We need a firefighting hexacopter for rural brigades. It flies out, drops an extinguishing ball or bottle on a spot fire before a crew can reach it, and comes back for the next one. The class is fixed at 1,200 mm motor to motor across the middle. It has to lift 3.7 kg, hover with that for 19 minutes (0.32 h) on one charge and keep a fifth of the charge in hand. Air over a fire is rough, so I want at least twice the all-up weight in thrust. Without its load it should weigh no more than 15 kg.

The load hangs from a ring of 6 mm wire and is up to 250 mm tall, ring included, and 250 mm across. It must hang clear of the ground when the aircraft stands on its feet, and drop on a radio command. Parked, the whole thing has to fit a truck bay 1,500 mm wide and 650 mm high without taking arms off. After the drop it must survive a touchdown at 1 m/s, also with the nose 10 degrees down. Expect light rain and ash.

Crews change the battery themselves, without tools. They also break arms, so a new arm has to go on in the field with two hand tools at most and no soldering, and nobody should be able to fit one with a rotor that turns the wrong way. We'll build about 60 a year. We're a small metal and plastics shop, and we can't lay up carbon or glass, so any composite piece has to be bought ready made.

## Design

**What the rotors must hold up**

The first mass budget is 11.3 kg without the load, or 15 kg at take-off. We can't laminate, so the frame is aluminium, and my estimate piece by piece is nearer 12.9 kg. I therefore size the lift for 12.9 + 3.7 = 16.6 kg, which is 163 N, or 27 N a rotor in hover. Twice the weight is 54 N a rotor.

Neighbouring motors stand 600 mm apart. A 559 mm (22 inch) propeller leaves 41 mm between tips. At 5,700 rpm it lifts 67 N and takes 1.45 N m; hover needs 3,650 rpm and 0.6 N m. The motor is a bought outrunner, rated 0.8 N m continuous and 1.45 N m peak, with the propeller straight on its bell. Six at hover make 6 × 0.6 N m × 382 rad/s = 1.38 kW at the shafts, so I allow 1.75 kW from the battery.

The pack is 44.4 V and 16 Ah, or 710 Wh. Four fifths of that lasts 568 / 1,750 = 0.32 h. An 18 inch propeller would need about 22/18 of the power and give only 16 minutes.

**Parking 1,759 mm of propeller in 1,500 mm**

Spread propellers sweep 1,200 + 559 = 1,759 mm. Fixed ones would fit the bay only if some were turned across their arms, where the blades stand out in the gaps and get knocked. Hinged arms would also save width, but each hinge would sit in the main bending path. Folding the blades back over the arms is enough: the widest points are then the motor cups, at 1,318 mm.

Each blade turns on a close-tolerance M5 bolt held in a milled yoke below and a 2 mm plate above. The yoke's centre block stops the blade at both ends of its swing.

**A frame without laminate**

A one-piece load-bearing shell is the obvious layout in carbon. In polycarbonate it fails on stiffness: a root 43.6 mm across with a 1.7 mm wall has about a fourteenth of the bending stiffness of a 40 × 1 mm aluminium tube. So tubes and plates carry the loads and the shells keep the weather out.

Each 6061 root tube lies in two split clamps, at 88 and 128 mm from the centre, between two 2 mm decks. At full thrust the bending just outside the outer clamp is 67 N × 468 mm = 31 N m. The tube's section modulus is 1,165 mm³, so the stress is 27 MPa, and about three times that at the edge of the clamp's dowel hole, against a yield near 276. The outer clamp takes 67 × 512 / 40 = 860 N. Twenty-four M3 screws, all from above, squeeze decks, clamps and tubes into one stack.

Decks are laser-cut and drilled, tubes sawn, clamps milled. The shells and canopy are formed over plugs, so their walls need draft.

**An arm that comes off, and fits only where it should**

A turned spigot in the arm slides 35 mm into a socket in the root, and a collar on an M42 × 1.5 thread pulls its flange against the socket's nose. At 15 N m the collar pulls roughly 15 / (0.2 × 0.042) = 1.8 kN. About the flange's edge that resists 36 N m, against 67 N × 312 mm = 21 N m from the rotor, so the flange doesn't tip off its seat, and the 35 mm of spigot in the socket backs it up.

Two key pins carry twist. They stand 90 degrees apart on anticlockwise arms and 120 on clockwise ones, so the keys stop a wrong arm 11.5 mm short of home, before its contacts meet. Power and signal contacts sit inside the joint, and an O-ring seals it. Releasing an arm takes a hex key for the lock screw and a hook spanner for four turns of the collar.

**Motor cups**

The cup holds the motor above its floor and the speed controller below. At 360 a year it justifies a mould, in glass-filled nylon. Seat and spigot are one moulding, so thrust crosses no glued seam between them; just outboard of the spigot only the upper half of the neck belongs to it, and there 67 N × 66 mm = 4.4 N m on about 480 mm³ gives 9 MPa. The mould can't also close the underside, so a printed bowl is bonded on. Metal sleeves take the motor screws' clamping. The aluminium cover is the controller's heat sink.

**Dropping the load**

A hook on the servo's own 12 mm arm would hold the load by torque. At full thrust the load pulls 3.7 kg × 402 N / 16.6 kg = 90 N, or 1.1 N m, against a servo rated 0.7. Instead a 6 mm stainless pin spans an 8 mm fork and bears in both cheeks, so the servo carries none of the weight. Crank and link lie in line when shut, so the pin can't be pushed back.

Drawing the pin in hover takes about 2 × 0.3 × 36 N = 22 N, or 0.3 N m at the worst crank angle. The 15.2 mm stroke takes the tip clear of the gap. The printed cradle hangs on two rails under the belly.

**Legs for a 1 m/s touchdown**

The pin is 303 mm above the ground, which leaves 62 mm under a 250 mm load. I size the legs for a landing with the load still on and the rotors cut. Half of 16.6 kg at 1 m/s is 4.15 J a leg, and 81 N of weight pushes on all the way down. Each foam foot yields at 18 N/mm and each skid's end at 52, which makes 27 N/mm a leg. The peak is then 81 + √(81² + 27,000 × 8.3) = 560 N, after 21 mm, and the tee has 29.7 mm under it.

The feet have 32 mm of foam under the skid. With 16 mm, at 35 N/mm, the tee would have only 13.7 mm under it, and this landing would take about 16. They are 28 mm wide, so that the tall foam doesn't fold over.

- The 16 × 1.5 mm skid sees 280 N × 162 mm = 45 N m at the tee's edge, or 200 MPa against a yield near 276.
- With the nose down, I count the whole 12.9 kg on the two front feet, again with the rotors cut. The struts bend fore and aft as well, so a front foot yields at 7.9 N/mm and takes 63 + √(63² + 7,900 × 6.45) = 297 N. That is 60 N m in the 18 × 1.5 mm strut, or 202 MPa, and 212 MPa in the skid. With the load still on, it would be 239 and 250 MPa, which is close to yield.
- Each inboard bracket screw pulls about 1.05 kN.

The milled bracket bolts through metal pads into a folded keel, so none of the leg's screws clamps polycarbonate.

**Power, signals and weather**

Six controllers limited to 24 A draw at most 144 A. A 160 A anti-spark plug is the main switch, on 8 AWG leads. The power board gives each arm a 40 A fuse, so a short in one arm leaves five motors powered. Two 14 AWG leads and a signal pair run down each arm, with slack so that the cover can drop and be unplugged.

The flight controller sits on gel mounts tuned to 15 and 27 Hz, well below the rotors' 61 Hz in hover. The compass and satellite receiver ride in a pod above the canopy. The canopy closes on a sponge seal, and membrane vents let the barometer read outside pressure.

**Building and opening it**

Keel and lower deck come first, then power board, root tubes and upper deck. The shells are bonded on around them; legs and release follow. Arms are built on the bench and plugged in. Avionics, battery, canopy and propellers go on last. For a battery change, two toggle latches free the canopy; its pod lead and the battery plug pull out by hand, and two straps open.

**Check against the brief**

- Motor diagonal 1,200 mm: met.
- Payload 3.7 kg and twice the weight in thrust: met, 402 / 163 = 2.5. Above the motors' continuous 0.8 N m, about 1.4 times the weight, this is for bursts only.
- 19 minutes: not shown. The sum gives 0.32 h with hardly any margin, and its 1.75 kW is my allowance. Hover power at 16.6 kg must be measured in flight before release; above 1.77 kW, the aircraft needs a larger battery.
- 15 kg without load: met at an estimated 12.9 kg, though over my 11.3 kg budget.
- Truck bay: met, 1,318 mm wide of 1,500 and 578 mm high of 650, with the blades folded in over the arms.
- Load size, ring and ground clearance: met, with 62 mm below the load, about 310 mm between the struts at its top for its 250, and an 8 mm fork for the 6 mm wire.
- Drop on command: met by calculation; to be tested under load.
- Touchdown at 1 m/s, level and nose down: met by calculation, also if the rotors are cut early. Even a level landing with the load on takes only 21 of the 29.7 mm under the tee, and skids and struts stay below yield. Before release the feet must pass the touchdown tests.
- Rain and ash: not met yet. The body is closed except for four 3 mm drains and the 0.5 mm gaps round the leg pads, all in its belly, and the arm joints have O-rings, but the cup floors are open, so the motors and the potted speed controllers get wet. The controllers' plugs aren't sealed and the motors' bearings are only shielded, so before release both must change to sealed types, and the aircraft must then be tested in rain and ash.
- Battery without tools: met.
- Arm change: met, two tools, no soldering, and keyed by rotor direction.
- 60 a year without lay-up: met. The power board, which is glass laminate, is bought ready made; only the blades are carbon, and they are bought.

design.py (build123d, millimetres) builds the pieces and their assembly, and ends with product, the parts list, where each made piece names the folder of its shop programs. Its other words: bodies: what moves as one, the first standing still; joins: how the copies of a body hold; joints: a tree, each at 0 in the pose drawn; after: joints that move first; holds_by: the pair that keeps a setting, or hand, or load; stops: copies that meet at the end of a range; loops: pins that close a linkage; followers: pushed along until they touch; cables: drawn only; order: each copy with the way it comes from, and how far; show: about six seconds of the product at work; comes_out: pulls right out; pushed: stays until it is moved on; in_place: wound, tied or threaded where it sits; carries: the load of its use; yearly: how many are made in a year; spec: the ratings, loads, sizes and flows of such a product; aside: pushed off its place meanwhile; drives: what moves each axis; tools: tool points with their payload; balances: it walks, flies, swims or balances. Part 1 of 3:

FILE: design.py
"""Firefighting hexacopter with a 1200 mm motor diagonal. The nose points to -y."""

import functools
import math

from build123d import *


# Layout. Heights count from the plane of the arms, and R is a radius from the centre.
HUB_Z = 401
MOTOR_R = 600
ARM_ANGLES = [60 * k for k in range(6)]
GAP_ANGLES = [a + 30 for a in ARM_ANGLES]
SIDE_ANGLES = (0, 180)
NOSE, TAIL = 270, 90
BOND = 0.1  # glue line on a face, or on a diameter
TUBE_PLAY, PLASTIC_PLAY = 0.3, 0.4  # on a diameter: metal seats for raw tube, and printed or moulded seats
M3_CLEAR, M4_CLEAR, PIN_D, PIN_HOLE, TAPPING_PILOT = 3.4, 4.5, 3, 3.1, 2.3
DOWEL_HOLE = 3.02  # reamed, for the dowels that keep the motors upright
SHEET_T, PLATE_T = 1.5, 2  # each is bent to an inside radius of its own thickness

WALL, WAIST_GAP = 1.7, 0.16
BODY_R, BELLY_DEPTH, SHOULDER_R = 156, 64, 150
BELLY_FLAT_R = BODY_R - BELLY_DEPTH
LEDGE_Z, LEDGE_EDGE = 36, 4
LIP_R, LIP_Z, LIP_EDGE, LIP_DRAFT, OPENING_R = 143, 44, 3.2, 4, 136
ROOT_START, ROOT_FLARE, ROOT_END, ROOT_BASE_D, ROOT_D, ROOT_BLEND = 130, 240, 275, 58, 43.6, 20
STRAP_H, STRAP_ARC = 18, 22
LENS_W, LENS_H, LENS_CORNER, LENS_T, LENS_DIP = 50, 52, 10, 1.4, 27
LENS_STEM_D, LENS_STEM_L, LENS_HOLE, LAMP_D, LAMP_SINK_T = 24, 8, 24.5, 20, 4
POST_R, POST_D, POST_BORE, POST_TOP, POST_FOOT_D = 250, 30, 24, 55, 40
ANTENNA_Z, ANTENNA_L, COAX_R, COAX_HOLE, COAX_WAY = 28, 21, 241, 7.5, 4.5
TAIL_OFFSET = 8  # button and tail latch flank the tail, so the canopy latches one way round only
SWITCH_ANGLE, SWITCH_RISE, SWITCH_D, SWITCH_L = TAIL + TAIL_OFFSET, 7, 8, 17
VENTS, VENT_D, DRAINS, DRAIN_D = [(0, -66), (0, 66)], 12, [(x, y) for x in (-60, 60) for y in (-55, 55)], 3

# Canopy, latches and pod
DOME_Z, DOME_R, DOME_H, DOME_CORNER = 40, 149, 88, 64
SEAL_IN, SEAL_OUT, SEAL_TOP, SEAL_SQUEEZE = LIP_R + 0.2, 152, 46, 1.4  # the lip centres the seal
CANOPY_LIFT = 60
LATCH_ANGLES = (NOSE, TAIL - TAIL_OFFSET)
LATCH_RISE, KEEPER_RISE, LATCH_T, LATCH_W, KEEPER_W, LEVER_W, LEVER_T = 7.5, 15, 1.4, 16, 20, 11.4, 1
# The bail pulls 1 inside the lever's pivot, past dead centre; the lever's swing draws it 12
LATCH_SWING, BAIL_SWING, DEAD_CENTRE_RISE = 135, 150, 0.1
LATCH_PIVOT, BAIL_PIVOT, LATCH_HOOK_Y, BAIL_D = (0, 9.5, 6), (0, 2, 5), 32.5, 2.2
LATCH_SCREWS, KEEPER_SCREWS, SHELL_HOLE = [(0, -4), (0, 4)], [(-6, 0), (6, 0)], 3.2
POD_Y, POD_Z, POD_W, POD_L, POD_H, POD_CORNER, POD_CHIN, POD_BROW = 115, 137, 66, 58, 40, 20, 16, 10
POD_SPLIT, POD_WALL, POD_LAP, GNSS_Z = 24, 2, 4, 16
POD_SCREWS, POD_SEAT_T = [(-25.5, 0), (25.5, 0)], 2.5
NECK_D, NECK_SPIGOT_D, NECK_BORE, NECK_WAY, CANOPY_WAY = 30, 24, 19, 11, 13  # the ways pass the pod's plug
NECK_SCREWS, PAD_D, PAD_T = [(-10, 1), (10, 1), (0, -12)], 70, 3

TUBE_D, TUBE_WALL, ROOT_TUBE_START = 40, 1, 82
CLAMP_RS, CLAMP_T, CLAMP_W, CLAMP_H, CLAMP_SLIT, CLAMP_SCREW_Y = (88, 128), 8, 56, 22, 1, 24
CLAMP_HOLE, CLAMP_POST_L = 4.3, 22
DECK_FACE = CLAMP_H + PLATE_T
DECK_R, DECK_SCALLOP_AT, DECK_SCALLOP_R, DECK_WINDOW_AT, DECK_WINDOW_D = OPENING_R - 1, 178, 50, 104, 26  # the upper deck passes the hatch
LOWER_EYE_D, UPPER_EYE_D = 68, 144
M3_CLINCH_HOLE, M4_CLINCH_HOLE, M4_STANDOFF_HOLE = 4.2, 5.4, 7.1
KEEL_L, KEEL_W, KEEL_SPAN, KEEL_WINDOWS, KEEL_WINDOW_D, KEEL_WINDOW_PITCH = 176, 63, 94, 5, 20, 34
KEEL_H = BELLY_DEPTH - PLATE_T - DECK_FACE
KEEL_RIVETS, RIVET_HOLE = [(x, y) for x in (-72, -24, 24, 72) for y in (-40, 40)], 3.1
GROMMET_AT, GROMMET_D, GROMMET_BORE = (-20, -18), 10, 3

# Arm coupling: spigot 35 H7/f7, collar thread M42 x 1.5
SOCKET_START, JOINT_R, SPIGOT_START, SPIGOT_END = 246, 288, 253, 337
SOCKET_BORE, SPIGOT_D, INSERT_BORE, FLANGE_T = 35, 34.96, 30, 3
TUBE_BORE = TUBE_D - 2 * TUBE_WALL
TUBE_SEAT_D = TUBE_BORE - TUBE_PLAY
THREAD_D, THREAD_PITCH, THREAD_L, THREAD_NECK_D, THREAD_RELIEF_D = 42, 1.5, 6, 39.6, 42.4
# Two keys enter 11.5 from home, the contacts 5. Their spread differs with the rotor's hand, so an arm fits only a socket of its own hand.
KEY_R, KEY_SLOT_W, KEY_FLARE, KEY_SPREAD_CCW, KEY_SPREAD_CW, CONTACT_L = 278, 3.1, 1, 90, 120, 5.5
INSERT_GAP = 0.5  # between the inserts' faces, so that only the flange seats
ARM_INSERT_R = SPIGOT_START + INSERT_GAP
SOCKET_PIN_R, INSERT_PIN_R, INSERT_PIN_DEPTH = 249, ARM_INSERT_R + 5, 1.6
CONTACTS = [(3.5, [(6, -5.5), (6, 5.5)]), (1.5, [(-7, -3), (-7, 3)])]  # power and signal
GROOVE_R, GROOVE_D, GROOVE_W = 265, 32.7, 2  # O-ring 32 x 1.5
UNDERCUT_START, UNDERCUT_L, UNDERCUT_D, UNDERCUT_RAMP = 276, 2, 36, 1.5  # keeps the O-ring off the ends of the key slots
COLLAR_START, COLLAR_L, COLLAR_D, COLLAR_LIP_D, COLLAR_LIP_T, COLLAR_SKIRT_D = 276, 24, 48, 38.3, 2, 40.4
FLUTES, FLUTE_D, FLUTE_DEPTH, FLUTE_L, LOCK_R = 12, 5, 1.2, 12, 280  # for fingers and a hook spanner
ARM_START, ARM_END, ARM_PIN_IN, LEAD_IN = 299, 530, 23, 0.5  # cross pins

CUP_R, CUP_BULGE_R, CUP_HALF, CUP_BORE_R, CUP_FLOOR_Z = 59, 51, 22, 50, 8
CUP_SHOULDER, CUP_NECK_ROWS = ARM_END - MOTOR_R, [(0, 0), (6, 0.8), (12, 4), (18, 12), (24, 26)]
DRAFT, CUP_LAP, CUP_LAP_ARC, CUP_SEAM_IN, CUP_SEAM_LEAN = 1, 2, 270, 4, 3
CUP_EYE_D, CUP_SLOT_R, CUP_SLOT_W, CUP_SLOT_ARC = 18, 31, 12, 36
CUP_FLOOR_T, CUP_WALL, CUP_SPIGOT_L, CUP_SPIGOT_BORE, SLEEVE_D = 2.5, 2, 40, 34, 7
MOTOR_PLATE_R, BOWL_OPENING_R, COVER_R, COVER_SCREW_R, COVER_BOSS_D, COVER_BOSS_H = 42, 42.5, 52, 46.5, 6.5, 9
ESC_SIZE, ESC_SCREWS, ESC_PORT, ESC_PORT_Z, ESC_PLUG_L = (56, 36, 15), [(-20, 0), (20, 0)], (18, 8, 5), 8.5, 9

# Motors (6215 class: four M4 on 32, pilot 8, two M3 at 18) and folding propellers
MOTOR_PCD, MOTOR_D, MOTOR_H, MOTOR_FOOT_T, SHAFT_D, BEARING_ZS = 32, 69, 34, 6, 8, (2, 21)
HUB_SCREWS, PIVOT_Y, PIVOT_HOLE, PIVOT_FLATS, PIVOT_SEAT_DEPTH, PIVOT_SEAT_IN, PIVOT_L = [(0, -9), (0, 9)], 24, 5, 8, 2, 2.5, 22
YOKE_L, YOKE_W, YOKE_T, BLADE_T, BLADE_SHANK_W, WASHER_T = 66, 22, 5, 6, 22, 1
BLADE_PIVOTS = [(0, PIVOT_Y), (0, -PIVOT_Y)]
YOKE_H = YOKE_T + BLADE_T + 2 * WASHER_T
YOKE_BLOCK_L = 2 * PIVOT_Y - BLADE_SHANK_W
PIVOT_GRIP, PIVOT_SEAT_W = YOKE_H + PLATE_T - PIVOT_SEAT_DEPTH, PIVOT_FLATS + 0.2
PROP_D, PROP_PITCH = 559, 178
# From the pivot outward: chord, thickness, and the leading edge ahead of the pivot line.
BLADE_ROWS = [(38, 27, 5.4, 12), (65, 42, 5, 15), (100, 44, 4.2, 16), (150, 37, 3.2, 13), (200, 28, 2.4, 9), (238, 18, 1.8, 4), (PROP_D / 2 - PIVOT_Y, 8, 1.2, -2)]

# Avionics and battery
BOARD_Z, BOARD_T, BOARD_APOTHEM, BOARD_CORNER, XT60_R, XT60_PITCH, XT60_HOLE = -16, 1.6, 54, 8, 46, 7.2, 2.7
BOARD_TOP = BOARD_Z + BOARD_T
BOARD_HOLES = [(x, y) for x in (-36, 36) for y in (-21, 21)]
TERMINALS, TERMINAL_W, TERMINAL_PITCH, TERMINAL_PINS, TERMINAL_HOLE = [(-9, -48.5), (9, -48.5)], 9, 2.54, 4, 1.5
LAMP_HEADER_R, NOSE_HEADER_R, AUX_HEADER, SERVO_HEADER = 53, 33, (-22, 12), (-24, 0)
SPACER_H, DAMPER_H = 10, 8
SHELF_Z = BOARD_TOP + SPACER_H + DAMPER_H
CONTROLLER_SIZE, RADIO_SIZE, RADIO_Y = (45, 64, 14), (50, 22, 9), 50
PORT, PLUG_L, COAX_PLUG_D, COAX_PLUG_L = (6, 3.6, 3), 2.5, 3.5, 4
MODULE_SIZE, MODULE_Y, MAIN_SOCKET_Y, MAIN_SOCKET_SIZE, PLUG_GRIP = (28, 24, 20), -80, -113, (30, 14), 0.05
MAIN_SOCKET_SCREWS, FLANGE_H = [(-20, 0), (20, 0)], 2.5
POD_SOCKET_Y, POD_SOCKET_D, POD_PLUG_TOP = 112, 8, 24
BATTERY_SIZE, BATTERY_EDGE, BELT_YS, BELT_W, BELT_T, MAT_T = (152, 190, 65), 8, (-45, 45), 20, 1.2, 1
TRAY_Z, TRAY_PLAY, TRAY_TAB_W, TRAY_TAB_H, TRAY_TAB_X, TRAY_RELIEF = DECK_FACE + 2, 1, 32, 16, 40, 4
TRAY_SCREWS = [(x, y) for x in (-84, 84) for y in (-72, 72)]

# Landing gear
SKID_X, SKID_Z, SKID_D, SKID_WALL, SKID_L = 235, 40, 16, 1.5, 430
# In a landing at 1 m/s with the load on and the rotors cut, each foam foot gives 15.5 and the skid's end 5.4, and a leg takes 560 N. The tee has 29.7 under it.
SKID_CAP_D, SKID_CAP_L, SKID_CAP_END = 28, 35, 5
STRUT_D, STRUT_WALL, STRUT_LEAN, STRUT_START, STRUT_L, STRUT_HOLE_IN, STRUT_BOLT_HOLE = 18, 1.5, 14.5, 12, 303, 13, 4.2
STRUT_HOLES = [(STRUT_HOLE_IN, PIN_HOLE, 0), (STRUT_L - STRUT_HOLE_IN, STRUT_BOLT_HOLE, 90)]  # the pin lies across the skid, the bolt along it
TEE_L, TEE_H, TEE_SKID_D, TEE_STRUT_D, TEE_WEB_T, TEE_WEB_H = 80, 57, 20.6, 25.5, 10, 42
BRACKET_START, BRACKET_WAIST, BRACKET_HEAD_X, BRACKET_W, BRACKET_HEAD_W = 26, 88, 143, 56, 24
BRACKET_T, BRACKET_HEAD_H, BRACKET_FLOOR, BRACKET_WALL, BRACKET_CORNER = 18, 14, 4, 3, 4.5
BRACKET_BOLTS = [(x, y) for x in (48, 80) for y in (-19, 19)]
HARD_POINTS = [(s * x, y) for s in (1, -1) for x, y in BRACKET_BOLTS]
LEG_PAD_X, LEG_PAD_L, LEG_PAD_CORNER, LEG_PAD_EYE, LEG_PAD_PLAY, DOUBLER_T = 64, 45, 5, 18, 0.5, 5

# Payload release: a servo (standard case 40 x 20, holes 48 x 10) draws a pin out of a fork
RAIL_X, RAIL_Z, RAIL_D, RAIL_WALL, RAIL_L, RAIL_SCREW_Y = 34, -72, 10, 1, 150, -17
RELEASE_Z, RELEASE_SWING, FORK_GAP, FORK_THROAT, FORK_W, GUIDE_L, CHEEK_T = -98, 90, 8, 14, 14, 16, 9
LOAD_PIN_D, LOAD_PIN_L, LOAD_PIN_TIP, LOAD_PIN_NOSE, LOAD_PIN_EYE, LOAD_PIN_FLAT_L = 6, 40, 10, 1.5, 4, 9
CRANK_R, LINK_L, LINK_W, LINK_Y, SHOULDER_D, SHOULDER_L = 12, 24, 9, 2, 4, 2.5
EYE_X = LOAD_PIN_TIP - LOAD_PIN_L + LOAD_PIN_EYE
SERVO_X = EYE_X - LINK_L - CRANK_R  # shut, crank and link lie in line, so the pin can't be pushed back
PIN_STROKE = CRANK_R + LINK_L - math.sqrt(LINK_L**2 - CRANK_R**2)
SERVO_CASE, SERVO_CASE_X, SERVO_FACE_Y, SERVO_EAR_Y, SERVO_EAR_T, SERVO_WALL_T = (40, 38, 20), SERVO_X + 10, LINK_Y - 5.5, -11, 2.5, 7.5
SERVO_SCREWS = [(SERVO_CASE_X + x, z) for x in (-24, 24) for z in (-5, 5)]

UP = (Align.CENTER, Align.CENTER, Align.MIN)
DOWN = (Align.CENTER, Align.CENTER, Align.MAX)
CUT = Mode.SUBTRACT


def polar(radius, angle):
    return radius * math.cos(math.radians(angle)), radius * math.sin(math.radians(angle))


def on_wall(angle, centre, radius, rise):
    """A place on a wall whose section is an arc about centre: z points out of it, y up along it."""
    out, up = polar(1, rise)
    return Rot(0, 0, angle) * Plane((centre[0] + radius * out, 0, centre[1] + radius * up), (0, 1, 0), (out, 0, up)).location


def on_belly(angle):
    return on_wall(angle, (BELLY_FLAT_R, 0), BELLY_DEPTH, -LENS_DIP)


def on_shoulder(angle, rise=LATCH_RISE):
    return on_wall(angle, (BODY_R - SHOULDER_R, 0), SHOULDER_R, rise)


DOME_CORNER_AT = DOME_R - DOME_CORNER
CROWN_DROP = (DOME_CORNER_AT**2 - (DOME_H - DOME_CORNER) ** 2) / (2 * (DOME_H - DOME_CORNER))
CROWN_R = DOME_H + CROWN_DROP
CROWN_RISE = math.degrees(math.atan2(CROWN_DROP, DOME_CORNER_AT))


def on_dome(x, y):
    """The place on the canopy's outside above x, y, with the rim at z = 0."""
    r, angle = math.hypot(x, y), math.degrees(math.atan2(y, x))
    if r < polar(CROWN_R, CROWN_RISE)[0]:
        return on_wall(angle, (0, -CROWN_DROP), CROWN_R, math.degrees(math.acos(r / CROWN_R)))
    return on_wall(angle, (DOME_CORNER_AT, 0), DOME_CORNER, math.degrees(math.acos((r - DOME_CORNER_AT) / DOME_CORNER)))


def on_skirt(angle):
    return on_wall(angle, (DOME_CORNER_AT, 0), DOME_CORNER, KEEPER_RISE)


def port(size, angle, across, z):
    """A socket in the side of a case that looks toward angle; z points out of it."""
    return Rot(0, 0, angle) * Plane((size[angle % 180 // 90] / 2, across, z), (0, 1, 0), (1, 0, 0)).location


ESC_PORTS = [port(ESC_SIZE, angle, 0, ESC_PORT_Z) for angle in (180, 0)]
CONTROLLER_PORTS = {
    **{f"motor {k + 1}": port(CONTROLLER_SIZE, side, polar(20, a - side)[1], 6) for k, a in enumerate(ARM_ANGLES) for side in [180 * (90 < a < 270)]},
    "servo": port(CONTROLLER_SIZE, 180, -9, 6), "power": port(CONTROLLER_SIZE, NOSE, 8, 7),
    "button": port(CONTROLLER_SIZE, TAIL, 10, 11), "pod": port(CONTROLLER_SIZE, TAIL, 0, 11), "radio": port(CONTROLLER_SIZE, TAIL, -14, 11)}
RADIO_PORT, ANTENNA_PORTS = port(RADIO_SIZE, TAIL, -10, 4.5), [port(RADIO_SIZE, angle, 0, 4.5) for angle in SIDE_ANGLES]
MODULE_PORT = Pos(8, 0, MODULE_SIZE[2])
DECK_SCREWS = [tuple((Rot(0, 0, a) * Pos(r, y)).position)[:2] for a in ARM_ANGLES for r in CLAMP_RS for y in (-CLAMP_SCREW_Y, CLAMP_SCREW_Y)]
DECK_PINS = [polar(CLAMP_RS[1], a) for a in ARM_ANGLES]
MOTOR_SCREWS = [polar(MOTOR_PCD / 2, 45 + 90 * k) for k in range(4)]
COVER_SCREWS = [polar(COVER_SCREW_R, 120 * k) for k in range(3)]
LATCH_HOLES = [on_shoulder(a) * Pos(*at) for a in LATCH_ANGLES for at in LATCH_SCREWS]
KEEPER_HOLES = [on_skirt(a) * Pos(*at) for a in LATCH_ANGLES for at in KEEPER_SCREWS]
SOCKET_HOLES = [(x, MAIN_SOCKET_Y + y) for x, y in MAIN_SOCKET_SCREWS]
NECK_HOLES = [on_dome(x, POD_Y + y) for x, y in NECK_SCREWS]
LEG_PADS = [(s * LEG_PAD_X, 0) for s in (1, -1)]
LEG = Pos(SKID_X, 0, SKID_Z - HUB_Z) * Rot(0, -STRUT_LEAN, 0)  # z runs up the strut from the skid
STRUT_TOP = Pos(0, 0, BELLY_DEPTH) * LEG * Pos(0, 0, STRUT_START + STRUT_L)  # as the bracket sees it


def turned(*corners):
    """The half section of a round piece, from (diameter, z) corners."""
    with BuildSketch(Plane.XZ) as section:
        Polygon(*[(d / 2, z) for d, z in corners], align=None)
    return section.sketch


def tube(diameter, wall, length):
    with BuildPart() as part:
        Cylinder(diameter / 2, length, align=UP)
        Hole(diameter / 2 - wall)
    return part.part


# ---------------------------------------------------------------- shells


@functools.cache
def hull(inset):
    """The body with its six roots, ledge and lip, inset from the outside."""
    with BuildPart() as root:
        with BuildSketch():
            with BuildLine():
                base, neck, end = ROOT_BASE_D / 2 - inset, ROOT_D / 2 - inset, ROOT_END + 2 * inset
                Polyline((ROOT_START, base), (ROOT_START, 0), (end, 0), (end, neck), (ROOT_FLARE, neck))
                TangentArc((ROOT_FLARE, neck), (ROOT_START, base), tangent=(-1, 0))
            make_face()
        revolve(axis=Axis.X)
    with BuildPart() as body:
        with BuildSketch(Plane.XZ.rotated((0, 0, GAP_ANGLES[0]))):
            with BuildLine():
                belly = CenterArc((BELLY_FLAT_R, 0), BELLY_DEPTH - inset, -90, 90)
                shoulder = CenterArc((BODY_R - SHOULDER_R, 0), SHOULDER_R - inset, 0, 25)
                Polyline(shoulder @ 1, (0, (shoulder @ 1).Y), (0, inset - BELLY_DEPTH), belly @ 0)
            make_face()
        revolve()
        with PolarLocations(0, len(ARM_ANGLES)):
            add(root.part)
        fillet(body.edges().filter_by(GeomType.BSPLINE), ROOT_BLEND + inset)
        split(bisect_by=Plane.XY.offset(LEDGE_Z - inset), keep=Keep.BOTTOM)
        fillet(body.faces().sort_by(Axis.Z)[-1].edges(), LEDGE_EDGE - inset)
        with BuildSketch(Plane.XZ):
            with BuildLine():
                foot, top = LIP_R - inset, LIP_R - inset - (LIP_Z - LEDGE_Z) * math.tan(math.radians(LIP_DRAFT))
                Polyline((0, LEDGE_Z - inset), (foot, LEDGE_Z - inset), (top, LIP_Z - inset), (0, LIP_Z - inset), close=True)
            make_face()
        revolve()
        rings = body.edges().filter_by(GeomType.CIRCLE)
        fillet([e for e in rings if abs(e.radius - top) < 0.01], LIP_EDGE - inset)
        rings = body.edges().filter_by(GeomType.CIRCLE)
        fillet([e for e in rings if abs(e.radius - foot) < 0.01], LIP_EDGE - WALL + inset)
    return body.part


def half_shell(side):
    with BuildPart() as half:
        add(split(hull(0), Plane.XY.offset(side * WAIST_GAP / 2), Keep.TOP if side > 0 else Keep.BOTTOM, mode=Mode.PRIVATE))
        add(hull(WALL), mode=CUT)
    return half.part


def leg_window():
    with BuildSketch() as window:
        RectangleRounded(LEG_PAD_L + 2 * LEG_PAD_PLAY, BRACKET_W + 2 * LEG_PAD_PLAY, LEG_PAD_CORNER + LEG_PAD_PLAY)
    return window.sketch


def make_lower_shell():
    """The legs' pads pass through its windows, so no screw clamps it."""
    with BuildPart() as shell:
        add(half_shell(-1))
        with BuildSketch(Plane.XY.offset(-BELLY_DEPTH)):
            with Locations(*LEG_PADS):
                add(leg_window())
            for points, diameter in (([GROMMET_AT], GROMMET_D), (VENTS, VENT_D), (DRAINS, DRAIN_D)):
                with Locations(*points):
                    Circle(diameter / 2)
        extrude(amount=2 * WALL, mode=CUT)
        with Locations(*[on_belly(a) for a in GAP_ANGLES]):
            Cylinder(LENS_HOLE / 2, 4 * WALL, mode=CUT)
    return shell.part


def make_upper_shell():
    with BuildPart() as shell:
        add(half_shell(1))
        with Locations((0, 0, LIP_Z)):
            Cylinder(OPENING_R, 4 * WALL, mode=CUT)
        with Locations(*LATCH_HOLES):
            Cylinder(SHELL_HOLE / 2, 4 * WALL, mode=CUT)
        with Locations(on_shoulder(SWITCH_ANGLE, SWITCH_RISE)):
            Cylinder(SWITCH_D / 2 + BOND, 4 * WALL, mode=CUT)
        with Locations(*[(*polar(COAX_R, a), ROOT_D / 2) for a in SIDE_ANGLES]):
            Cylinder(COAX_HOLE / 2, 4 * WALL, mode=CUT)
    return shell.part


def make_seam_strap():
    """Laps the waist seam from inside, between two roots. Its origin is on the body's outside."""
    with BuildPart() as strap:
        with BuildSketch(Plane.XZ):
            for radius, side in ((SHOULDER_R, 1), (BELLY_DEPTH, -1)):
                with BuildSketch(mode=Mode.PRIVATE) as band:
                    with Locations((-radius, 0)):
                        Circle(radius - WALL - BOND)
                        Circle(radius - 2 * WALL - BOND, mode=CUT)
                    with Locations((0, side * STRAP_H / 4)):
                        Rectangle(STRAP_H, STRAP_H / 2, mode=Mode.INTERSECT)
                add(band.sketch)
        revolve(axis=Axis((-BODY_R, 0, 0), (0, 0, 1)), revolution_arc=STRAP_ARC)
    return strap.part


def make_lamp_lens():
    """Follows the belly; its stem passes through the shell and holds the lamp. Its origin is on the body's outside."""
    seat = Pos(-BODY_R, 0, 0) * on_belly(0)
    with BuildPart() as lens:
        with BuildSketch(Plane.XZ.rotated((0, 0, 180))):
            with Locations((BELLY_DEPTH, 0)):
                Circle(BELLY_DEPTH + BOND + LENS_T)
                Circle(BELLY_DEPTH + BOND, mode=CUT)
            with Locations((BELLY_DEPTH / 2, 0)):
                Rectangle(BELLY_DEPTH, BELLY_DEPTH, align=Align.MAX, mode=Mode.INTERSECT)
        hub_axis = Axis((-BODY_R, 0, 0), (0, 0, 1))
        revolve(lens.pending_faces[0].rotate(hub_axis, -15), hub_axis, 30)
        with BuildSketch(Plane(seat)):
            RectangleRounded(LENS_W, LENS_H, LENS_CORNER)
        extrude(lens.pending_faces[-1], amount=20, both=True, mode=Mode.INTERSECT)
        with Locations(seat * Pos(0, 0, -LENS_STEM_L)):
            add(tube(LENS_STEM_D, (LENS_STEM_D - LAMP_D - PLASTIC_PLAY) / 2, LENS_STEM_L + 2 * BOND))
    return lens.part


def make_post():
    """Antenna socket with a saddle for the root. Its origin is on the arm's axis."""
    saddle = ROOT_D / 2 + BOND
    with BuildPart() as post:
        Cylinder(saddle + WALL, 2 * POST_FOOT_D, rotation=(0, 90, 0))
        Cylinder(POST_D / 2, POST_TOP, align=UP)
        fillet(post.edges().filter_by(GeomType.BSPLINE), 4.5)
        Cylinder(POST_FOOT_D / 2, POST_TOP, align=UP, mode=Mode.INTERSECT)
        Cylinder(saddle, 2 * POST_FOOT_D, rotation=(0, 90, 0), mode=CUT)
        with Locations((0, 0, ANTENNA_Z)):
            Cylinder(POST_BORE / 2, POST_TOP, align=UP, mode=CUT)
        # A nipple locates it, and lines the way of the lead and its plug through shell and tube
        with Locations((COAX_R - POST_R, 0, TUBE_D / 2 - 2 * TUBE_WALL)):
            Cylinder((COAX_HOLE - PLASTIC_PLAY) / 2, 6, align=UP)
            Hole(COAX_WAY / 2)
        chamfer(post.edges().group_by(Axis.Z)[-1], LEAD_IN)
    return post.part


# ---------------------------------------------------------------- canopy and pod


@functools.cache
def dome(inset):
    """The solid dome, inset from the canopy's outside, with its rim at z = 0."""
    with BuildPart() as part:
        with BuildSketch(Plane.XZ):
            with BuildLine():
                skirt = CenterArc((DOME_CORNER_AT, 0), DOME_CORNER - inset, 0, CROWN_RISE)
                crown = CenterArc((0, -CROWN_DROP), CROWN_R - inset, CROWN_RISE, 89.5 - CROWN_RISE)
                Polyline(crown @ 1, (0, (crown @ 1).Y), (0, 0), skirt @ 0)
            make_face()
        revolve()
    return part.part


def make_canopy():
    with BuildPart() as canopy:
        add(dome(0))
        add(dome(WALL), mode=CUT)
        with Locations(*KEEPER_HOLES, *NECK_HOLES):
            Cylinder(SHELL_HOLE / 2, 4 * WALL, mode=CUT)
        with Locations(on_dome(0, POD_Y)):
            Cylinder(CANOPY_WAY / 2, 4 * WALL, mode=CUT)
    return canopy.part


def make_edge_seal():
    with BuildPart() as seal:
        with BuildSketch(Plane.XZ) as section:
            with Locations((SEAL_IN, LEDGE_Z - SEAL_SQUEEZE - DOME_Z)):
                RectangleRounded(SEAL_OUT - SEAL_IN, SEAL_TOP - LEDGE_Z + SEAL_SQUEEZE, 1.2, align=Align.MIN)
            with BuildSketch(mode=Mode.PRIVATE) as rim:
                with Locations((DOME_CORNER_AT, 0)):
                    Circle(DOME_CORNER)
                    Circle(DOME_CORNER - WALL, mode=CUT)
                    Rectangle(DOME_R, DOME_H, align=Align.MIN, mode=Mode.INTERSECT)
            add(rim.sketch, mode=CUT)
        revolve(section.sketch)
    return seal.part


def make_pod_neck():
    """Its origin is on its axis, at the height of the canopy's rim."""
    top, back = POD_Z - DOME_Z, Pos(0, -POD_Y, 0)
    with BuildPart() as neck:
        Cylinder(NECK_D / 2, top, align=UP)
        Cylinder(NECK_SPIGOT_D / 2, top + POD_LAP + POD_WALL, align=UP)
        chamfer(neck.edges().group_by(Axis.Z)[-1], LEAD_IN)
        add(back * dome(-BOND), mode=CUT)
        with Locations((0, 0, top - 18)):
            Cylinder(NECK_BORE / 2, top, align=UP, mode=CUT)
        Hole(NECK_WAY / 2, 2 * top)
        with Locations(*[back * hole for hole in NECK_HOLES]):
            Cylinder(TAPPING_PILOT / 2, 18, mode=CUT)
    return neck.part


def make_neck_pad():
    """Bonded inside the canopy, it spreads a knock on the pod. Its origin is the canopy's."""
    with BuildPart() as pad:
        with Locations(on_dome(0, POD_Y)):
            Cylinder(PAD_D / 2, PAD_D)
        add(dome(WALL + BOND), mode=Mode.INTERSECT)
        add(dome(WALL + 2 * BOND + PAD_T), mode=CUT)
        with Locations(*[hole * Pos(0, 0, -WALL - PAD_T) * Rot(180, 0, 0) for hole in NECK_HOLES]):
            Cylinder(M3_CLEAR / 2, 4 * PAD_T, mode=CUT)
            Cylinder(3.2, PAD_T, align=UP, mode=CUT)
        with Locations((0, POD_Y)):
            Cylinder(NECK_WAY / 2, DOME_H, align=UP, mode=CUT)
    return pad.part


def pod_body(inset):
    with BuildPart() as pod:
        with BuildSketch(Plane.XY.offset(inset)):
            RectangleRounded(POD_W - 2 * inset, POD_L - 2 * inset, POD_CORNER - inset)
        extrude(amount=POD_H - 2 * inset)
        fillet(pod.edges().group_by(Axis.Z)[-1], POD_BROW - inset)
        fillet(pod.edges().group_by(Axis.Z)[0], POD_CHIN - inset)
    return pod.part


def make_pod_base():
    lip = POD_WALL + PLASTIC_PLAY / 2
    with BuildPart() as base:
        add(pod_body(0))
        split(bisect_by=Plane.XY.offset(POD_SPLIT), keep=Keep.BOTTOM)
        add(pod_body(POD_WALL), mode=CUT)
        # Lip for the cap, on a ledge
        for inset, start, height in ((1, POD_SPLIT - POD_LAP, POD_LAP), (lip, POD_SPLIT, POD_LAP)):
            with BuildSketch(Plane.XY.offset(start)):
                RectangleRounded(POD_W - 2 * inset, POD_L - 2 * inset, POD_CORNER - inset)
                RectangleRounded(POD_W - 2 * lip - 3, POD_L - 2 * lip - 3, POD_CORNER - lip - 1.5, mode=CUT)
            extrude(amount=height)
        # The neck's socket rises to carry the receiver
        Cylinder(NECK_D / 2 - 1, GNSS_Z, align=UP)
        Hole((NECK_SPIGOT_D + PLASTIC_PLAY) / 2)
        # Wells for the cap's screws
        with Locations(*POD_SCREWS):
            Cylinder(4.4, POD_SPLIT, align=UP)
            Cylinder(3.1, POD_SPLIT - POD_SEAT_T, align=UP, mode=CUT)
            Hole(M3_CLEAR / 2)
        add(pod_body(0), mode=Mode.INTERSECT)
    return base.part


def make_pod_cap():
    with BuildPart() as cap:
        add(pod_body(0))
        split(bisect_by=Plane.XY.offset(POD_SPLIT), keep=Keep.TOP)
        add(pod_body(POD_WALL), mode=CUT)
        with Locations(*[(x, y, POD_SPLIT) for x, y in POD_SCREWS]):
            Cylinder(COVER_BOSS_D / 2, POD_H - POD_SPLIT, align=UP)
            Cylinder(TAPPING_PILOT / 2, 9, align=UP, mode=CUT)
        add(pod_body(0), mode=Mode.INTERSECT)
    return cap.part


def make_latch_base():
    """The latch's frame: y runs up the wall and z out of it."""
    with BuildPart() as base:
        with BuildSketch():
            with Locations((0, 2)):
                RectangleRounded(LATCH_W, 23, 2)
            with Locations(*LATCH_SCREWS):
                Circle(SHELL_HOLE / 2, mode=CUT)
        extrude(amount=LATCH_T)
        with BuildSketch(Plane.YZ):
            with Locations(LATCH_PIVOT[1:]):
                Circle(2)
                Rectangle(4, LATCH_PIVOT[2], align=(Align.CENTER, Align.MAX))
                Circle(BAIL_D / 2 + 0.02, mode=CUT)
        extrude(amount=LEVER_W / 2 - LEVER_T - 0.1, both=True)
        with Locations((0, LATCH_PIVOT[1], LATCH_T)):
            Box(6.4, 4, 2 * LATCH_PIVOT[2], align=UP, mode=CUT)
    return base.part


def make_latch_lever():
    """A channel that hangs down when shut. Its foot stops it there, past dead centre."""
    _, pivot_y, pivot_z = LATCH_PIVOT
    back = pivot_z + 3.2
    with BuildPart() as lever:
        with BuildSketch(Plane.YZ):
            Polygon((pivot_y + 2, back), (-13, back), (-18, back + 1.5), (-18, back), (-9, LATCH_T), (-7, LATCH_T), (-5, 2.2), (pivot_y, 2.2), (pivot_y + 3.2, pivot_z), align=None)
            with Locations(BAIL_PIVOT[1:]):
                Circle(BAIL_D / 2 + 0.02, mode=CUT)
        extrude(amount=LEVER_W / 2, both=True)
        Box(LEVER_W - 2 * LEVER_T, 40, 2 * (back - LEVER_T), mode=CUT)
        # Open over the screws and the pivot
        with Locations((0, -7.5, 0)):
            Box(6.4, 30, 30, align=(Align.CENTER, Align.MIN, Align.CENTER), mode=CUT)
        with Locations((0, pivot_y - 2, 0)):
            Box(LEVER_W - 2 * LEVER_T, 30, 30, align=(Align.CENTER, Align.MIN, Align.CENTER), mode=CUT)
        with Locations(LATCH_PIVOT):
            Cylinder(BAIL_D / 2, LEVER_W, rotation=(0, 90, 0))
    return lever.part


def make_latch_bail():
    """A loop of spring wire whose ends turn in the lever's sides."""
    _, pivot_y, pivot_z = BAIL_PIVOT
    side, end, bar = (LATCH_W - BAIL_D) / 2 + 0.5, LEVER_W / 2 - LEVER_T, LATCH_HOOK_Y + DEAD_CENTRE_RISE + BAIL_D / 2
    with BuildPart() as bail:
        with BuildLine(Plane.XY.offset(pivot_z)) as wire:
            FilletPolyline((end, pivot_y), (side, pivot_y), (side, bar), (-side, bar), (-side, pivot_y), (-end, pivot_y), radius=1.5)
        with BuildSketch(Plane(wire.line @ 0, z_dir=wire.line % 0)):
            Circle(BAIL_D / 2)
        sweep()
    return bail.part


def make_latch_keeper():
    """Drawn in the latch's frame; its plate lies on the canopy's skirt. A lip holds the bail in the hook, and a ramp lifts it out as the lever opens."""
    seat = Plane(on_shoulder(0).inverse() * Pos(0, 0, DOME_Z) * on_skirt(0)).offset(BOND / 2)
    low, high = BAIL_PIVOT[2] - BAIL_D / 2 - 0.5, BAIL_PIVOT[2] + BAIL_D / 2 + 0.1
    with BuildPart() as keeper:
        with BuildSketch(Plane.YZ):
            with Locations((LATCH_HOOK_Y, 0)):
                Polygon((-2, -6), (12.5, -6), (12.5, 8), (9.5, 8), (3.5, low), (0, low), (0, high), (2, high), (2, high + 0.4), (1, high + 1.4), (-2, high + 1.4), align=None)
        extrude(amount=2.5, both=True)
        split(bisect_by=seat, keep=Keep.TOP)
        with BuildSketch(seat):
            RectangleRounded(KEEPER_W, 16, 4)
            with Locations(*KEEPER_SCREWS):
                Circle(SHELL_HOLE / 2, mode=CUT)
        extrude(amount=LATCH_T - BOND / 2)
    return keeper.part


# ---------------------------------------------------------------- centre frame


def deck_outline(eye, screw_hole):
    """A six-pointed plate with the clamps' screw holes and a window under each tube."""
    with BuildSketch() as outline:
        Circle(DECK_R)
        with PolarLocations(DECK_SCALLOP_AT, len(GAP_ANGLES), GAP_ANGLES[0]):
            Circle(DECK_SCALLOP_R, mode=CUT)
        fillet(outline.vertices(), 10)
        Circle(eye / 2, mode=CUT)
        with PolarLocations(sum(CLAMP_RS) / 2, len(ARM_ANGLES)):
            RectangleRounded(28, 42, 7, mode=CUT)
        with Locations(*DECK_SCREWS):
            Circle(screw_hole / 2, mode=CUT)
    return outline.sketch


def make_lower_deck():
    with BuildPart() as deck:
        with BuildSketch():
            add(deck_outline(LOWER_EYE_D, M3_CLINCH_HOLE))
            with Locations(*DECK_PINS):
                Circle(DOWEL_HOLE / 2, mode=CUT)
            with Locations(*[polar(DECK_WINDOW_AT, a) for a in GAP_ANGLES if a != NOSE]):
                Circle(DECK_WINDOW_D / 2, mode=CUT)
            with Locations(*BOARD_HOLES):
                Circle(M3_CLINCH_HOLE / 2, mode=CUT)
            with Locations(*KEEL_RIVETS):
                Circle(RIVET_HOLE / 2, mode=CUT)
        extrude(amount=PLATE_T)
    return deck.part


def make_upper_deck():
    with BuildPart() as deck:
        with BuildSketch():
            add(deck_outline(UPPER_EYE_D, M3_CLEAR))
            with Locations((0, POD_SOCKET_Y)):
                Circle((POD_SOCKET_D + PLASTIC_PLAY) / 2, mode=CUT)
            with Locations(*SOCKET_HOLES):
                Circle(M3_CLINCH_HOLE / 2, mode=CUT)
            with Locations(*TRAY_SCREWS):
                Circle(M4_STANDOFF_HOLE / 2, mode=CUT)
            with Locations((0, MAIN_SOCKET_Y)):
                RectangleRounded(MAIN_SOCKET_SIZE[0] + 0.4, MAIN_SOCKET_SIZE[1] + 0.4, 1.2, mode=CUT)
        extrude(amount=PLATE_T)
    return deck.part


def bent_section(plane, thickness, *corners):
    """The section of bent sheet along its middle line."""
    with BuildSketch(plane) as section:
        with BuildLine():
            FilletPolyline(*corners, radius=1.5 * thickness)
        trace(line_width=thickness)
    return section.sketch


def make_keel():
    """A hat beam between belly and lower deck; it ties the two legs together."""
    web, low, high = (KEEL_W - SHEET_T) / 2, SHEET_T / 2, KEEL_H - SHEET_T / 2
    with BuildPart() as keel:
        extrude(bent_section(Plane.YZ, SHEET_T, (-KEEL_SPAN / 2, high), (-web, high), (-web, low), (web, low), (web, high), (KEEL_SPAN / 2, high)), KEEL_L / 2, both=True)
        with Locations(*HARD_POINTS):
            Hole(M4_CLEAR / 2)
        with Locations(*KEEL_RIVETS):
            Hole(RIVET_HOLE / 2)
        with Locations(GROMMET_AT):
            Hole(GROMMET_D / 2)
        with BuildSketch(Plane.XZ):
            with Locations((0, KEEL_H / 2)), GridLocations(KEEL_WINDOW_PITCH, 0, KEEL_WINDOWS, 1):
                Circle(KEEL_WINDOW_D / 2)
        extrude(amount=KEEL_W, both=True, mode=CUT)
    return keel.part


def leg_plate(thickness, hole):
    """It reaches from one of the keel's webs to the other. Its origin is the aircraft's centre line."""
    with BuildPart() as plate:
        with BuildSketch():
            with Locations((LEG_PAD_X, 0)):
                RectangleRounded(LEG_PAD_L, BRACKET_W, LEG_PAD_CORNER)
                Circle(LEG_PAD_EYE / 2, mode=CUT)
            with Locations(*BRACKET_BOLTS):
                Circle(hole / 2, mode=CUT)
        extrude(amount=thickness)
    return plate.part


def make_leg_pad():
    """Under the keel's floor: the leg's bracket bears on it, metal to metal."""
    return leg_plate(PLATE_T, M4_CLEAR)


def make_keel_doubler():
    """On the keel's floor: it leads the pull of the hard points into the webs."""
    return leg_plate(DOUBLER_T, M4_CLINCH_HOLE)


def clamp_outline():
    """Half a tube clamp, about the tube's axis."""
    with BuildSketch() as outline:
        with Locations((0, CLAMP_SLIT / 2)):
            Rectangle(CLAMP_W, CLAMP_H - CLAMP_SLIT / 2, align=(Align.CENTER, Align.MIN))
        Circle(TUBE_D / 2, mode=CUT)
        rows = outline.vertices().group_by(Axis.Y)
        fillet(rows[0] + rows[-1], LEAD_IN)
    return outline.sketch


def make_tube_clamp():
    """Two make a clamp, which stands on two posts of the lower deck; two screws from above draw it shut. A dowel through its back clocks the tube to the lower deck."""
    with BuildPart() as clamp:
        extrude(Plane.YZ * clamp_outline(), CLAMP_T / 2, both=True)
        with GridLocations(0, 2 * CLAMP_SCREW_Y, 1, 2):
            Hole(CLAMP_HOLE / 2)
        Hole(DOWEL_HOLE / 2)
    return clamp.part


def wall_hole(angle, z, diameter):
    """A drill's way from the axis out through one wall. Angle 0 is the underside of an arm."""
    with BuildPart() as way_out:
        with Locations(Rot(0, 0, angle) * Pos(0, 0, z) * Rot(0, 90, 0)):
            Cylinder(diameter / 2, TUBE_D, align=UP)
    return way_out.part


def make_root_tube():
    """Two dowel holes in one line clock it to the deck, and the socket to it."""
    with BuildPart() as root:
        add(tube(TUBE_D, TUBE_WALL, ROOT_END - ROOT_TUBE_START))
        add(wall_hole(180, COAX_R - ROOT_TUBE_START, COAX_HOLE), mode=CUT)
        for radius in (CLAMP_RS[1], SOCKET_PIN_R):
            add(wall_hole(0, radius - ROOT_TUBE_START, DOWEL_HOLE), mode=CUT)
    return root.part


def make_tube_bush():
    """Keeps the leads off the root tube's sawn end."""
    with BuildPart() as bush:
        revolve(turned((TUBE_BORE - 2, -1.5), (TUBE_D, -1.5), (TUBE_D, 0), (TUBE_BORE + 0.3, 0), (TUBE_BORE + 0.3, 4), (TUBE_BORE - 1, 5), (TUBE_BORE - 3, 5), (TUBE_BORE - 3, -1)))
    return bush.part


def make_controller_tray():
    with BuildPart() as tray:
        with BuildSketch() as outline:
            Rectangle(86, 70)
            with Locations((0, RADIO_Y - 5)):
                Rectangle(RADIO_SIZE[0] + 6, 36)
            fillet(outline.vertices(), 6)
            with GridLocations(0, 30, 1, 2):
                RectangleRounded(30, 20, 5, mode=CUT)
            with Locations(*BOARD_HOLES):
                Circle(M3_CLEAR / 2, mode=CUT)
        extrude(amount=SHEET_T)
    return tray.part


TRAY_TABS = [(0, 0), (180, 0), *[(a, x) for a in (90, 270) for x in (-TRAY_TAB_X, TRAY_TAB_X)]]


def tray_stop(angle):
    """How far from the centre the inner face of a stop stands."""
    return BATTERY_SIZE[angle % 180 // 90] / 2 + TRAY_PLAY


def tray_floor():
    with BuildSketch() as floor:
        RectangleRounded(BATTERY_SIZE[0], BATTERY_SIZE[1] - 2 * PLATE_T, BATTERY_EDGE)
        for x, y in TRAY_SCREWS:
            SlotCenterPoint((0.9 * x, y), (x, y), 18)
        with Locations(*TRAY_SCREWS):
            Circle(M4_CLEAR / 2, mode=CUT)
        with GridLocations(42, 42, 3, 4):
            RectangleRounded(32, 32, 6, mode=CUT)
        # Reliefs beside the stops
        for angle, across in TRAY_TABS:
            with Locations(Rot(0, 0, angle) * Pos(tray_stop(angle), across)):
                Rectangle(2 * TRAY_RELIEF, TRAY_TAB_W + 4, mode=CUT)
    return floor.sketch


def make_battery_tray():
    with BuildPart() as tray:
        extrude(tray_floor(), PLATE_T)
        for angle, across in TRAY_TABS:
            plane, stop = Plane(Rot(0, 0, angle) * Pos(0, across) * Plane.XZ.location), tray_stop(angle) + PLATE_T / 2
            extrude(bent_section(plane, PLATE_T, (stop - 6, PLATE_T / 2), (stop, PLATE_T / 2), (stop, TRAY_TAB_H)), TRAY_TAB_W / 2, both=True)
    return tray.part


def make_power_board():
    with BuildPart() as board:
        with BuildSketch() as outline:
            RegularPolygon(BOARD_APOTHEM, len(ARM_ANGLES), major_radius=False, rotation=GAP_ANGLES[0])
            fillet(outline.vertices(), BOARD_CORNER)
            with Locations(*BOARD_HOLES):
                Circle(1.6, mode=CUT)
            with PolarLocations(XT60_R, len(ARM_ANGLES)), GridLocations(0, XT60_PITCH, 1, 2):
                Circle(XT60_HOLE / 2, mode=CUT)
            with Locations(*TERMINALS), GridLocations(TERMINAL_PITCH, TERMINAL_PITCH, TERMINAL_PINS, TERMINAL_PINS):
                Circle(TERMINAL_HOLE / 2, mode=CUT)
            with Locations(GROMMET_AT):
                Circle(GROMMET_D / 2, mode=CUT)
        extrude(amount=BOARD_T)
    return board.part


# ---------------------------------------------------------------- arms


def key_angles(spread):
    return 180 - spread / 2, 180 + spread / 2


def socket_undercut():
    """The (diameter, z) corners of the undercut in a socket's bore, from the mouth inward."""
    inner = UNDERCUT_START - SOCKET_START
    outer = inner + UNDERCUT_L
    return [(SOCKET_BORE, outer + UNDERCUT_RAMP), (UNDERCUT_D, outer), (UNDERCUT_D, inner), (SOCKET_BORE, inner - UNDERCUT_RAMP)]


def arm_socket(spread):
    """Bonded and pinned into the root tube; z runs outward from its inner end."""
    length, tail, seat, c = JOINT_R - SOCKET_START, ROOT_END - SOCKET_START, SPIGOT_START - SOCKET_START - 1, LEAD_IN
    thread, root = length - THREAD_L, THREAD_NECK_D
    with BuildPart() as socket:
        revolve(turned((INSERT_BORE, 0), (TUBE_SEAT_D - 2 * c, 0), (TUBE_SEAT_D, c), (TUBE_SEAT_D, tail), (root, tail), (root, thread), (THREAD_D, thread),
                       (THREAD_D, length - 1), (THREAD_D - 2, length), (SOCKET_BORE + 2 * c, length), (SOCKET_BORE, length - c), *socket_undercut(),
                       (SOCKET_BORE, seat), (INSERT_BORE, seat)))
        for angle in key_angles(spread):
            with BuildSketch(Plane.YZ.rotated((0, 0, angle))):
                SlotCenterPoint((0, length), (0, KEY_R - SOCKET_START - c), KEY_SLOT_W)
                half = KEY_SLOT_W / 2
                Polygon((-half, length - 2 * KEY_FLARE), (half, length - 2 * KEY_FLARE), (half + KEY_FLARE, length), (-half - KEY_FLARE, length), align=None)
            extrude(amount=THREAD_D, mode=CUT)
        add(wall_hole(0, SOCKET_PIN_R - SOCKET_START, DOWEL_HOLE), mode=CUT)
    return socket.part


def make_arm_socket():
    return arm_socket(KEY_SPREAD_CCW)


def make_arm_socket_cw():
    return arm_socket(KEY_SPREAD_CW)


def arm_spigot(spread):
    """Bonded and pinned into the arm tube; z runs outward from its inner end."""
    flange, length, groove, c = JOINT_R - SPIGOT_START, SPIGOT_END - SPIGOT_START, GROOVE_R - SPIGOT_START - GROOVE_W / 2, LEAD_IN
    with BuildPart() as spigot:
        revolve(turned((INSERT_BORE, 0), (SPIGOT_D - 4 * c, 0), (SPIGOT_D, 2 * c), (SPIGOT_D, groove), (GROOVE_D, groove), (GROOVE_D, groove + GROOVE_W),
                       (SPIGOT_D, groove + GROOVE_W), (SPIGOT_D, flange), (TUBE_D, flange), (TUBE_D, flange + FLANGE_T), (TUBE_SEAT_D, flange + FLANGE_T),
                       (TUBE_SEAT_D, length - c), (TUBE_SEAT_D - 2 * c, length), (SOCKET_BORE, length), (SOCKET_BORE, flange + 2 * FLANGE_T), (INSERT_BORE, flange + 2 * FLANGE_T)))
        for angle in key_angles(spread):
            add(wall_hole(angle, KEY_R - SPIGOT_START, DOWEL_HOLE), mode=CUT)
        add(wall_hole(0, INSERT_PIN_R - SPIGOT_START, DOWEL_HOLE), mode=CUT)
        with Locations((0, 0, ARM_START + ARM_PIN_IN - SPIGOT_START)):
            Cylinder(DOWEL_HOLE / 2, TUBE_D, rotation=(90, 0, 0), mode=CUT)
    return spigot.part


def make_arm_spigot():
    return arm_spigot(KEY_SPREAD_CCW)


def make_arm_spigot_cw():
    return arm_spigot(KEY_SPREAD_CW)


def make_collar():
    """Captive between the spigot's flange and the arm tube; z runs outward. Its lock screw bears on the socket's neck, behind the thread, which it can't pass."""
    joint, c = JOINT_R - COLLAR_START, LEAD_IN
    lip = joint + FLANGE_T
    with BuildPart() as collar:
        revolve(turned((THREAD_RELIEF_D + 2 * c, 0), (COLLAR_D - 2 * c, 0), (COLLAR_D, c), (COLLAR_D, COLLAR_L - 1.5), (COLLAR_D - 3, COLLAR_L), (COLLAR_SKIRT_D, COLLAR_L),
                       (COLLAR_SKIRT_D, lip + COLLAR_LIP_T), (COLLAR_LIP_D, lip + COLLAR_LIP_T), (COLLAR_LIP_D, lip), (THREAD_RELIEF_D, lip), (THREAD_RELIEF_D, joint),
                       (THREAD_D, joint), (THREAD_D, joint - THREAD_L), (THREAD_RELIEF_D, joint - THREAD_L), (THREAD_RELIEF_D, c)))
        with Locations((0, 0, COLLAR_L)), PolarLocations((COLLAR_D + FLUTE_D) / 2 - FLUTE_DEPTH, FLUTES):
            Cylinder(FLUTE_D / 2, FLUTE_L, align=DOWN, mode=CUT)
        add(wall_hole(0, LOCK_R - COLLAR_START, 3), mode=CUT)
    return collar.part


def make_arm_tube():
    length = ARM_END - ARM_START
    with BuildPart() as arm:
        add(tube(TUBE_D, TUBE_WALL, length))
        with Locations((0, 0, ARM_PIN_IN), (0, 0, length - ARM_PIN_IN)):
            Cylinder(DOWEL_HOLE / 2, 2 * TUBE_D, rotation=(90, 0, 0), mode=CUT)
    return arm.part

def floor_openings(screw_hole):
    with BuildSketch() as openings:
        Circle(CUP_EYE_D / 2)
        for k in range(4):
            SlotArc(CenterArc((0, 0), CUP_SLOT_R, 90 * k - CUP_SLOT_ARC / 2, CUP_SLOT_ARC, mode=Mode.PRIVATE), CUP_SLOT_W)
        with Locations(*MOTOR_SCREWS):
            Circle(screw_hole / 2)
    return openings.sketch


def cup_form(inset, half, neck_d, spigot_d):
    """Barrel, neck and spigot as one solid. The arm comes from -x."""
    with BuildPart() as form:
        with BuildSketch(Plane.XZ) as barrel:
            with Locations((CUP_R - CUP_BULGE_R, 0)):
                Circle(CUP_BULGE_R - inset)
            Rectangle(CUP_R, 2 * half, align=(Align.MIN, Align.CENTER), mode=Mode.INTERSECT)
            fillet(barrel.vertices().group_by(Axis.X)[-1], 0.5 if inset else 1.5)
        revolve()
        # The neck flares sideways from the tube into the barrel
        for along, flare in CUP_NECK_ROWS:
            with BuildSketch(Plane.YZ.offset(CUP_SHOULDER + along)):
                Ellipse((neck_d + flare) / 2, neck_d / 2)
        loft()
        with BuildSketch(Plane.YZ.offset(CUP_SHOULDER)):
            Circle(spigot_d / 2)
        extrude(amount=-CUP_SPIGOT_L)
    return form.part


def cup_well(grow, floor):
    radius, depth = CUP_BORE_R + grow, CUP_HALF - floor
    with BuildPart() as well:
        with Locations((0, 0, floor)):
            Cone(radius - depth * math.tan(math.radians(DRAFT)), radius, depth, align=UP)
        fillet(well.edges().group_by(Axis.Z)[0], 1 + grow)
    return well.part


CUP_SEAM = Plane(Pos(CUP_SHOULDER + CUP_SEAM_IN, 0, 0) * Rot(0, 90 + CUP_SEAM_LEAN, 0))


@functools.cache
def cup_outside():
    with BuildPart() as cup:
        add(cup_form(0, CUP_HALF, TUBE_D, TUBE_BORE - PLASTIC_PLAY))
        chamfer(cup.faces().sort_by(Axis.X)[0].edges(), LEAD_IN)
        add(cup_well(0, CUP_FLOOR_Z), mode=CUT)
        chamfer([e for e in cup.edges().group_by(Axis.Z)[-1] if abs(e.radius - CUP_BORE_R) < 0.01], 2 * LEAD_IN)
        with Locations((0, 0, -CUP_HALF)):
            Cylinder(COVER_R, SHEET_T, align=UP, mode=CUT)
    return cup.part


def cup_bore():
    """The spigot's bore, which a side core forms."""
    with BuildPart() as bore:
        with BuildSketch(Plane.YZ.offset(CUP_SHOULDER - CUP_SPIGOT_L)):
            Circle(CUP_SPIGOT_BORE / 2)
        extrude(amount=2 * CUP_SPIGOT_L, taper=0.6 * DRAFT)
        split(bisect_by=CUP_SEAM, keep=Keep.BOTTOM)
    return bore.part


@functools.cache
def cup_shell():
    """Cup and bowl, before they are parted."""
    with BuildPart() as hollow:
        add(cup_form(CUP_WALL, CUP_HALF - SHEET_T - CUP_WALL, CUP_SPIGOT_BORE, CUP_SPIGOT_BORE))
        add(cup_well(CUP_WALL, CUP_FLOOR_Z - CUP_FLOOR_T), mode=CUT)
        split(bisect_by=CUP_SEAM, keep=Keep.TOP)
    with BuildPart() as shell:
        add(cup_outside())
        add([hollow.part, cup_bore()], mode=CUT)
    return shell.part


def bowl_room():
    """Below the arm's axis, outboard of the spigot."""
    with BuildPart() as room:
        Box(4 * CUP_R, 4 * CUP_R, 2 * CUP_HALF, align=DOWN)
        split(bisect_by=CUP_SEAM, keep=Keep.TOP)
    return room.part


def cup_lap(inside, outside, height, arc):
    """The step round the barrel at which cup and bowl meet."""
    with BuildPart() as lap:
        with BuildSketch(Plane.XZ.rotated((0, 0, -arc / 2))):
            with Locations((inside, 0)):
                Rectangle(outside - inside, height, align=Align.MIN)
        revolve(revolution_arc=arc)
    return lap.part


def make_motor_cup():
    """The motor's seat and the whole spigot are one moulding, so no seam carries thrust. Four sleeves in its floor take the motor screws' clamping."""
    with BuildPart() as cup:
        add(cup_shell())
        add(bowl_room(), mode=CUT)
        add(cup_lap(CUP_R - 2 * CUP_WALL, CUP_R - CUP_WALL / 2 + BOND, CUP_LAP + 2 * BOND, CUP_LAP_ARC + 1), mode=CUT)
        extrude(Plane.XY.offset(CUP_FLOOR_Z) * floor_openings(SLEEVE_D + PLASTIC_PLAY / 2), -CUP_FLOOR_T, mode=CUT)
        with Locations((CUP_SHOULDER - ARM_PIN_IN, 0, 0)):
            Cylinder(DOWEL_HOLE / 2, TUBE_D, rotation=(90, 0, 0), mode=CUT)
    return cup.part


def make_cup_bowl():
    """It carries only the cover and the speed controller."""
    seat = SHEET_T - CUP_HALF
    with BuildPart() as bowl:
        add(cup_shell())
        add(bowl_room(), mode=Mode.INTERSECT)
        add(cup_lap(CUP_R - CUP_WALL, CUP_R - CUP_WALL / 2 - BOND, CUP_LAP, CUP_LAP_ARC))
        with Locations((0, 0, seat)):
            Cylinder(BOWL_OPENING_R, CUP_WALL, align=UP, mode=CUT)
        with BuildSketch(Plane.XY.offset(seat)):
            with Locations(*COVER_SCREWS):
                Circle(COVER_BOSS_D / 2)
        extrude(amount=COVER_BOSS_H)
        with Locations(*[(x, y, seat) for x, y in COVER_SCREWS]):
            Cylinder(TAPPING_PILOT / 2, COVER_BOSS_H, align=UP, mode=CUT)
    return bowl.part


def make_motor_plate():
    with BuildPart() as plate:
        with BuildSketch():
            Circle(MOTOR_PLATE_R)
            add(floor_openings(M4_CLEAR), mode=CUT)
        extrude(amount=PLATE_T)
    return plate.part


def make_cup_cover():
    """Also the speed controller's heat sink."""
    with BuildPart() as cover:
        with BuildSketch():
            Circle(COVER_R - 0.25)
            with Locations(*COVER_SCREWS, *ESC_SCREWS):
                Circle(M3_CLEAR / 2, mode=CUT)
            for y, length in ((23, 68), (31, 48), (39, 26)):
                with GridLocations(0, 2 * y, 1, 2):
                    SlotOverall(length, 4, mode=CUT)
        extrude(amount=SHEET_T)
    return cover.part


def insert_body(length, pin_z):
    """A dowel in its side clocks it to the keys and sets its depth."""
    with BuildPart() as body:
        Cylinder((INSERT_BORE - BOND) / 2, length, align=UP)
        chamfer(body.edges().filter_by(GeomType.CIRCLE), LEAD_IN)
        add(Pos(INSERT_BORE / 2 - INSERT_PIN_DEPTH - BOND, 0, 0) * wall_hole(0, pin_z, DOWEL_HOLE), mode=CUT)
    return body.part


def make_root_insert():
    with BuildPart() as insert:
        add(insert_body(SPIGOT_START - SOCKET_START, SOCKET_PIN_R - SOCKET_START))
        for diameter, points in CONTACTS:
            with Locations(*[(x, y, 1) for x, y in points]):
                Cylinder(diameter / 2, 10, align=UP, mode=CUT)
    return insert.part


def make_arm_insert():
    with BuildPart() as insert:
        add(insert_body(10, INSERT_PIN_R - ARM_INSERT_R))
        for diameter, points in CONTACTS:
            with Locations(*points):
                Cylinder(diameter / 2, CONTACT_L, align=DOWN)
    return insert.part


# ---------------------------------------------------------------- drives


def make_motor_base():
    with BuildPart() as base:
        low, high = BEARING_ZS
        revolve(turned((19, 0), (46, 0), (46, MOTOR_FOOT_T), (28, MOTOR_FOOT_T), (28, 10), (24, 10), (24, high + 6), (19, high + 6), (19, high), (17, high), (17, low + 6), (19, low + 6)))
        with Locations(*MOTOR_SCREWS):
            Cylinder(2, 10, align=UP, mode=CUT)
    return base.part


def make_motor_stator():
    """62 x 15 stack with 24 wound teeth."""
    with BuildPart() as stator:
        with Locations((0, 0, 10)):
            add(tube(38, 7, 15))
        with Locations((0, 0, 17.5)):
            with PolarLocations(24, 24):
                Box(13.6, 2.6, 15)
            with PolarLocations(25, 24):
                Box(9, 4.8, 20)
    return stator.part
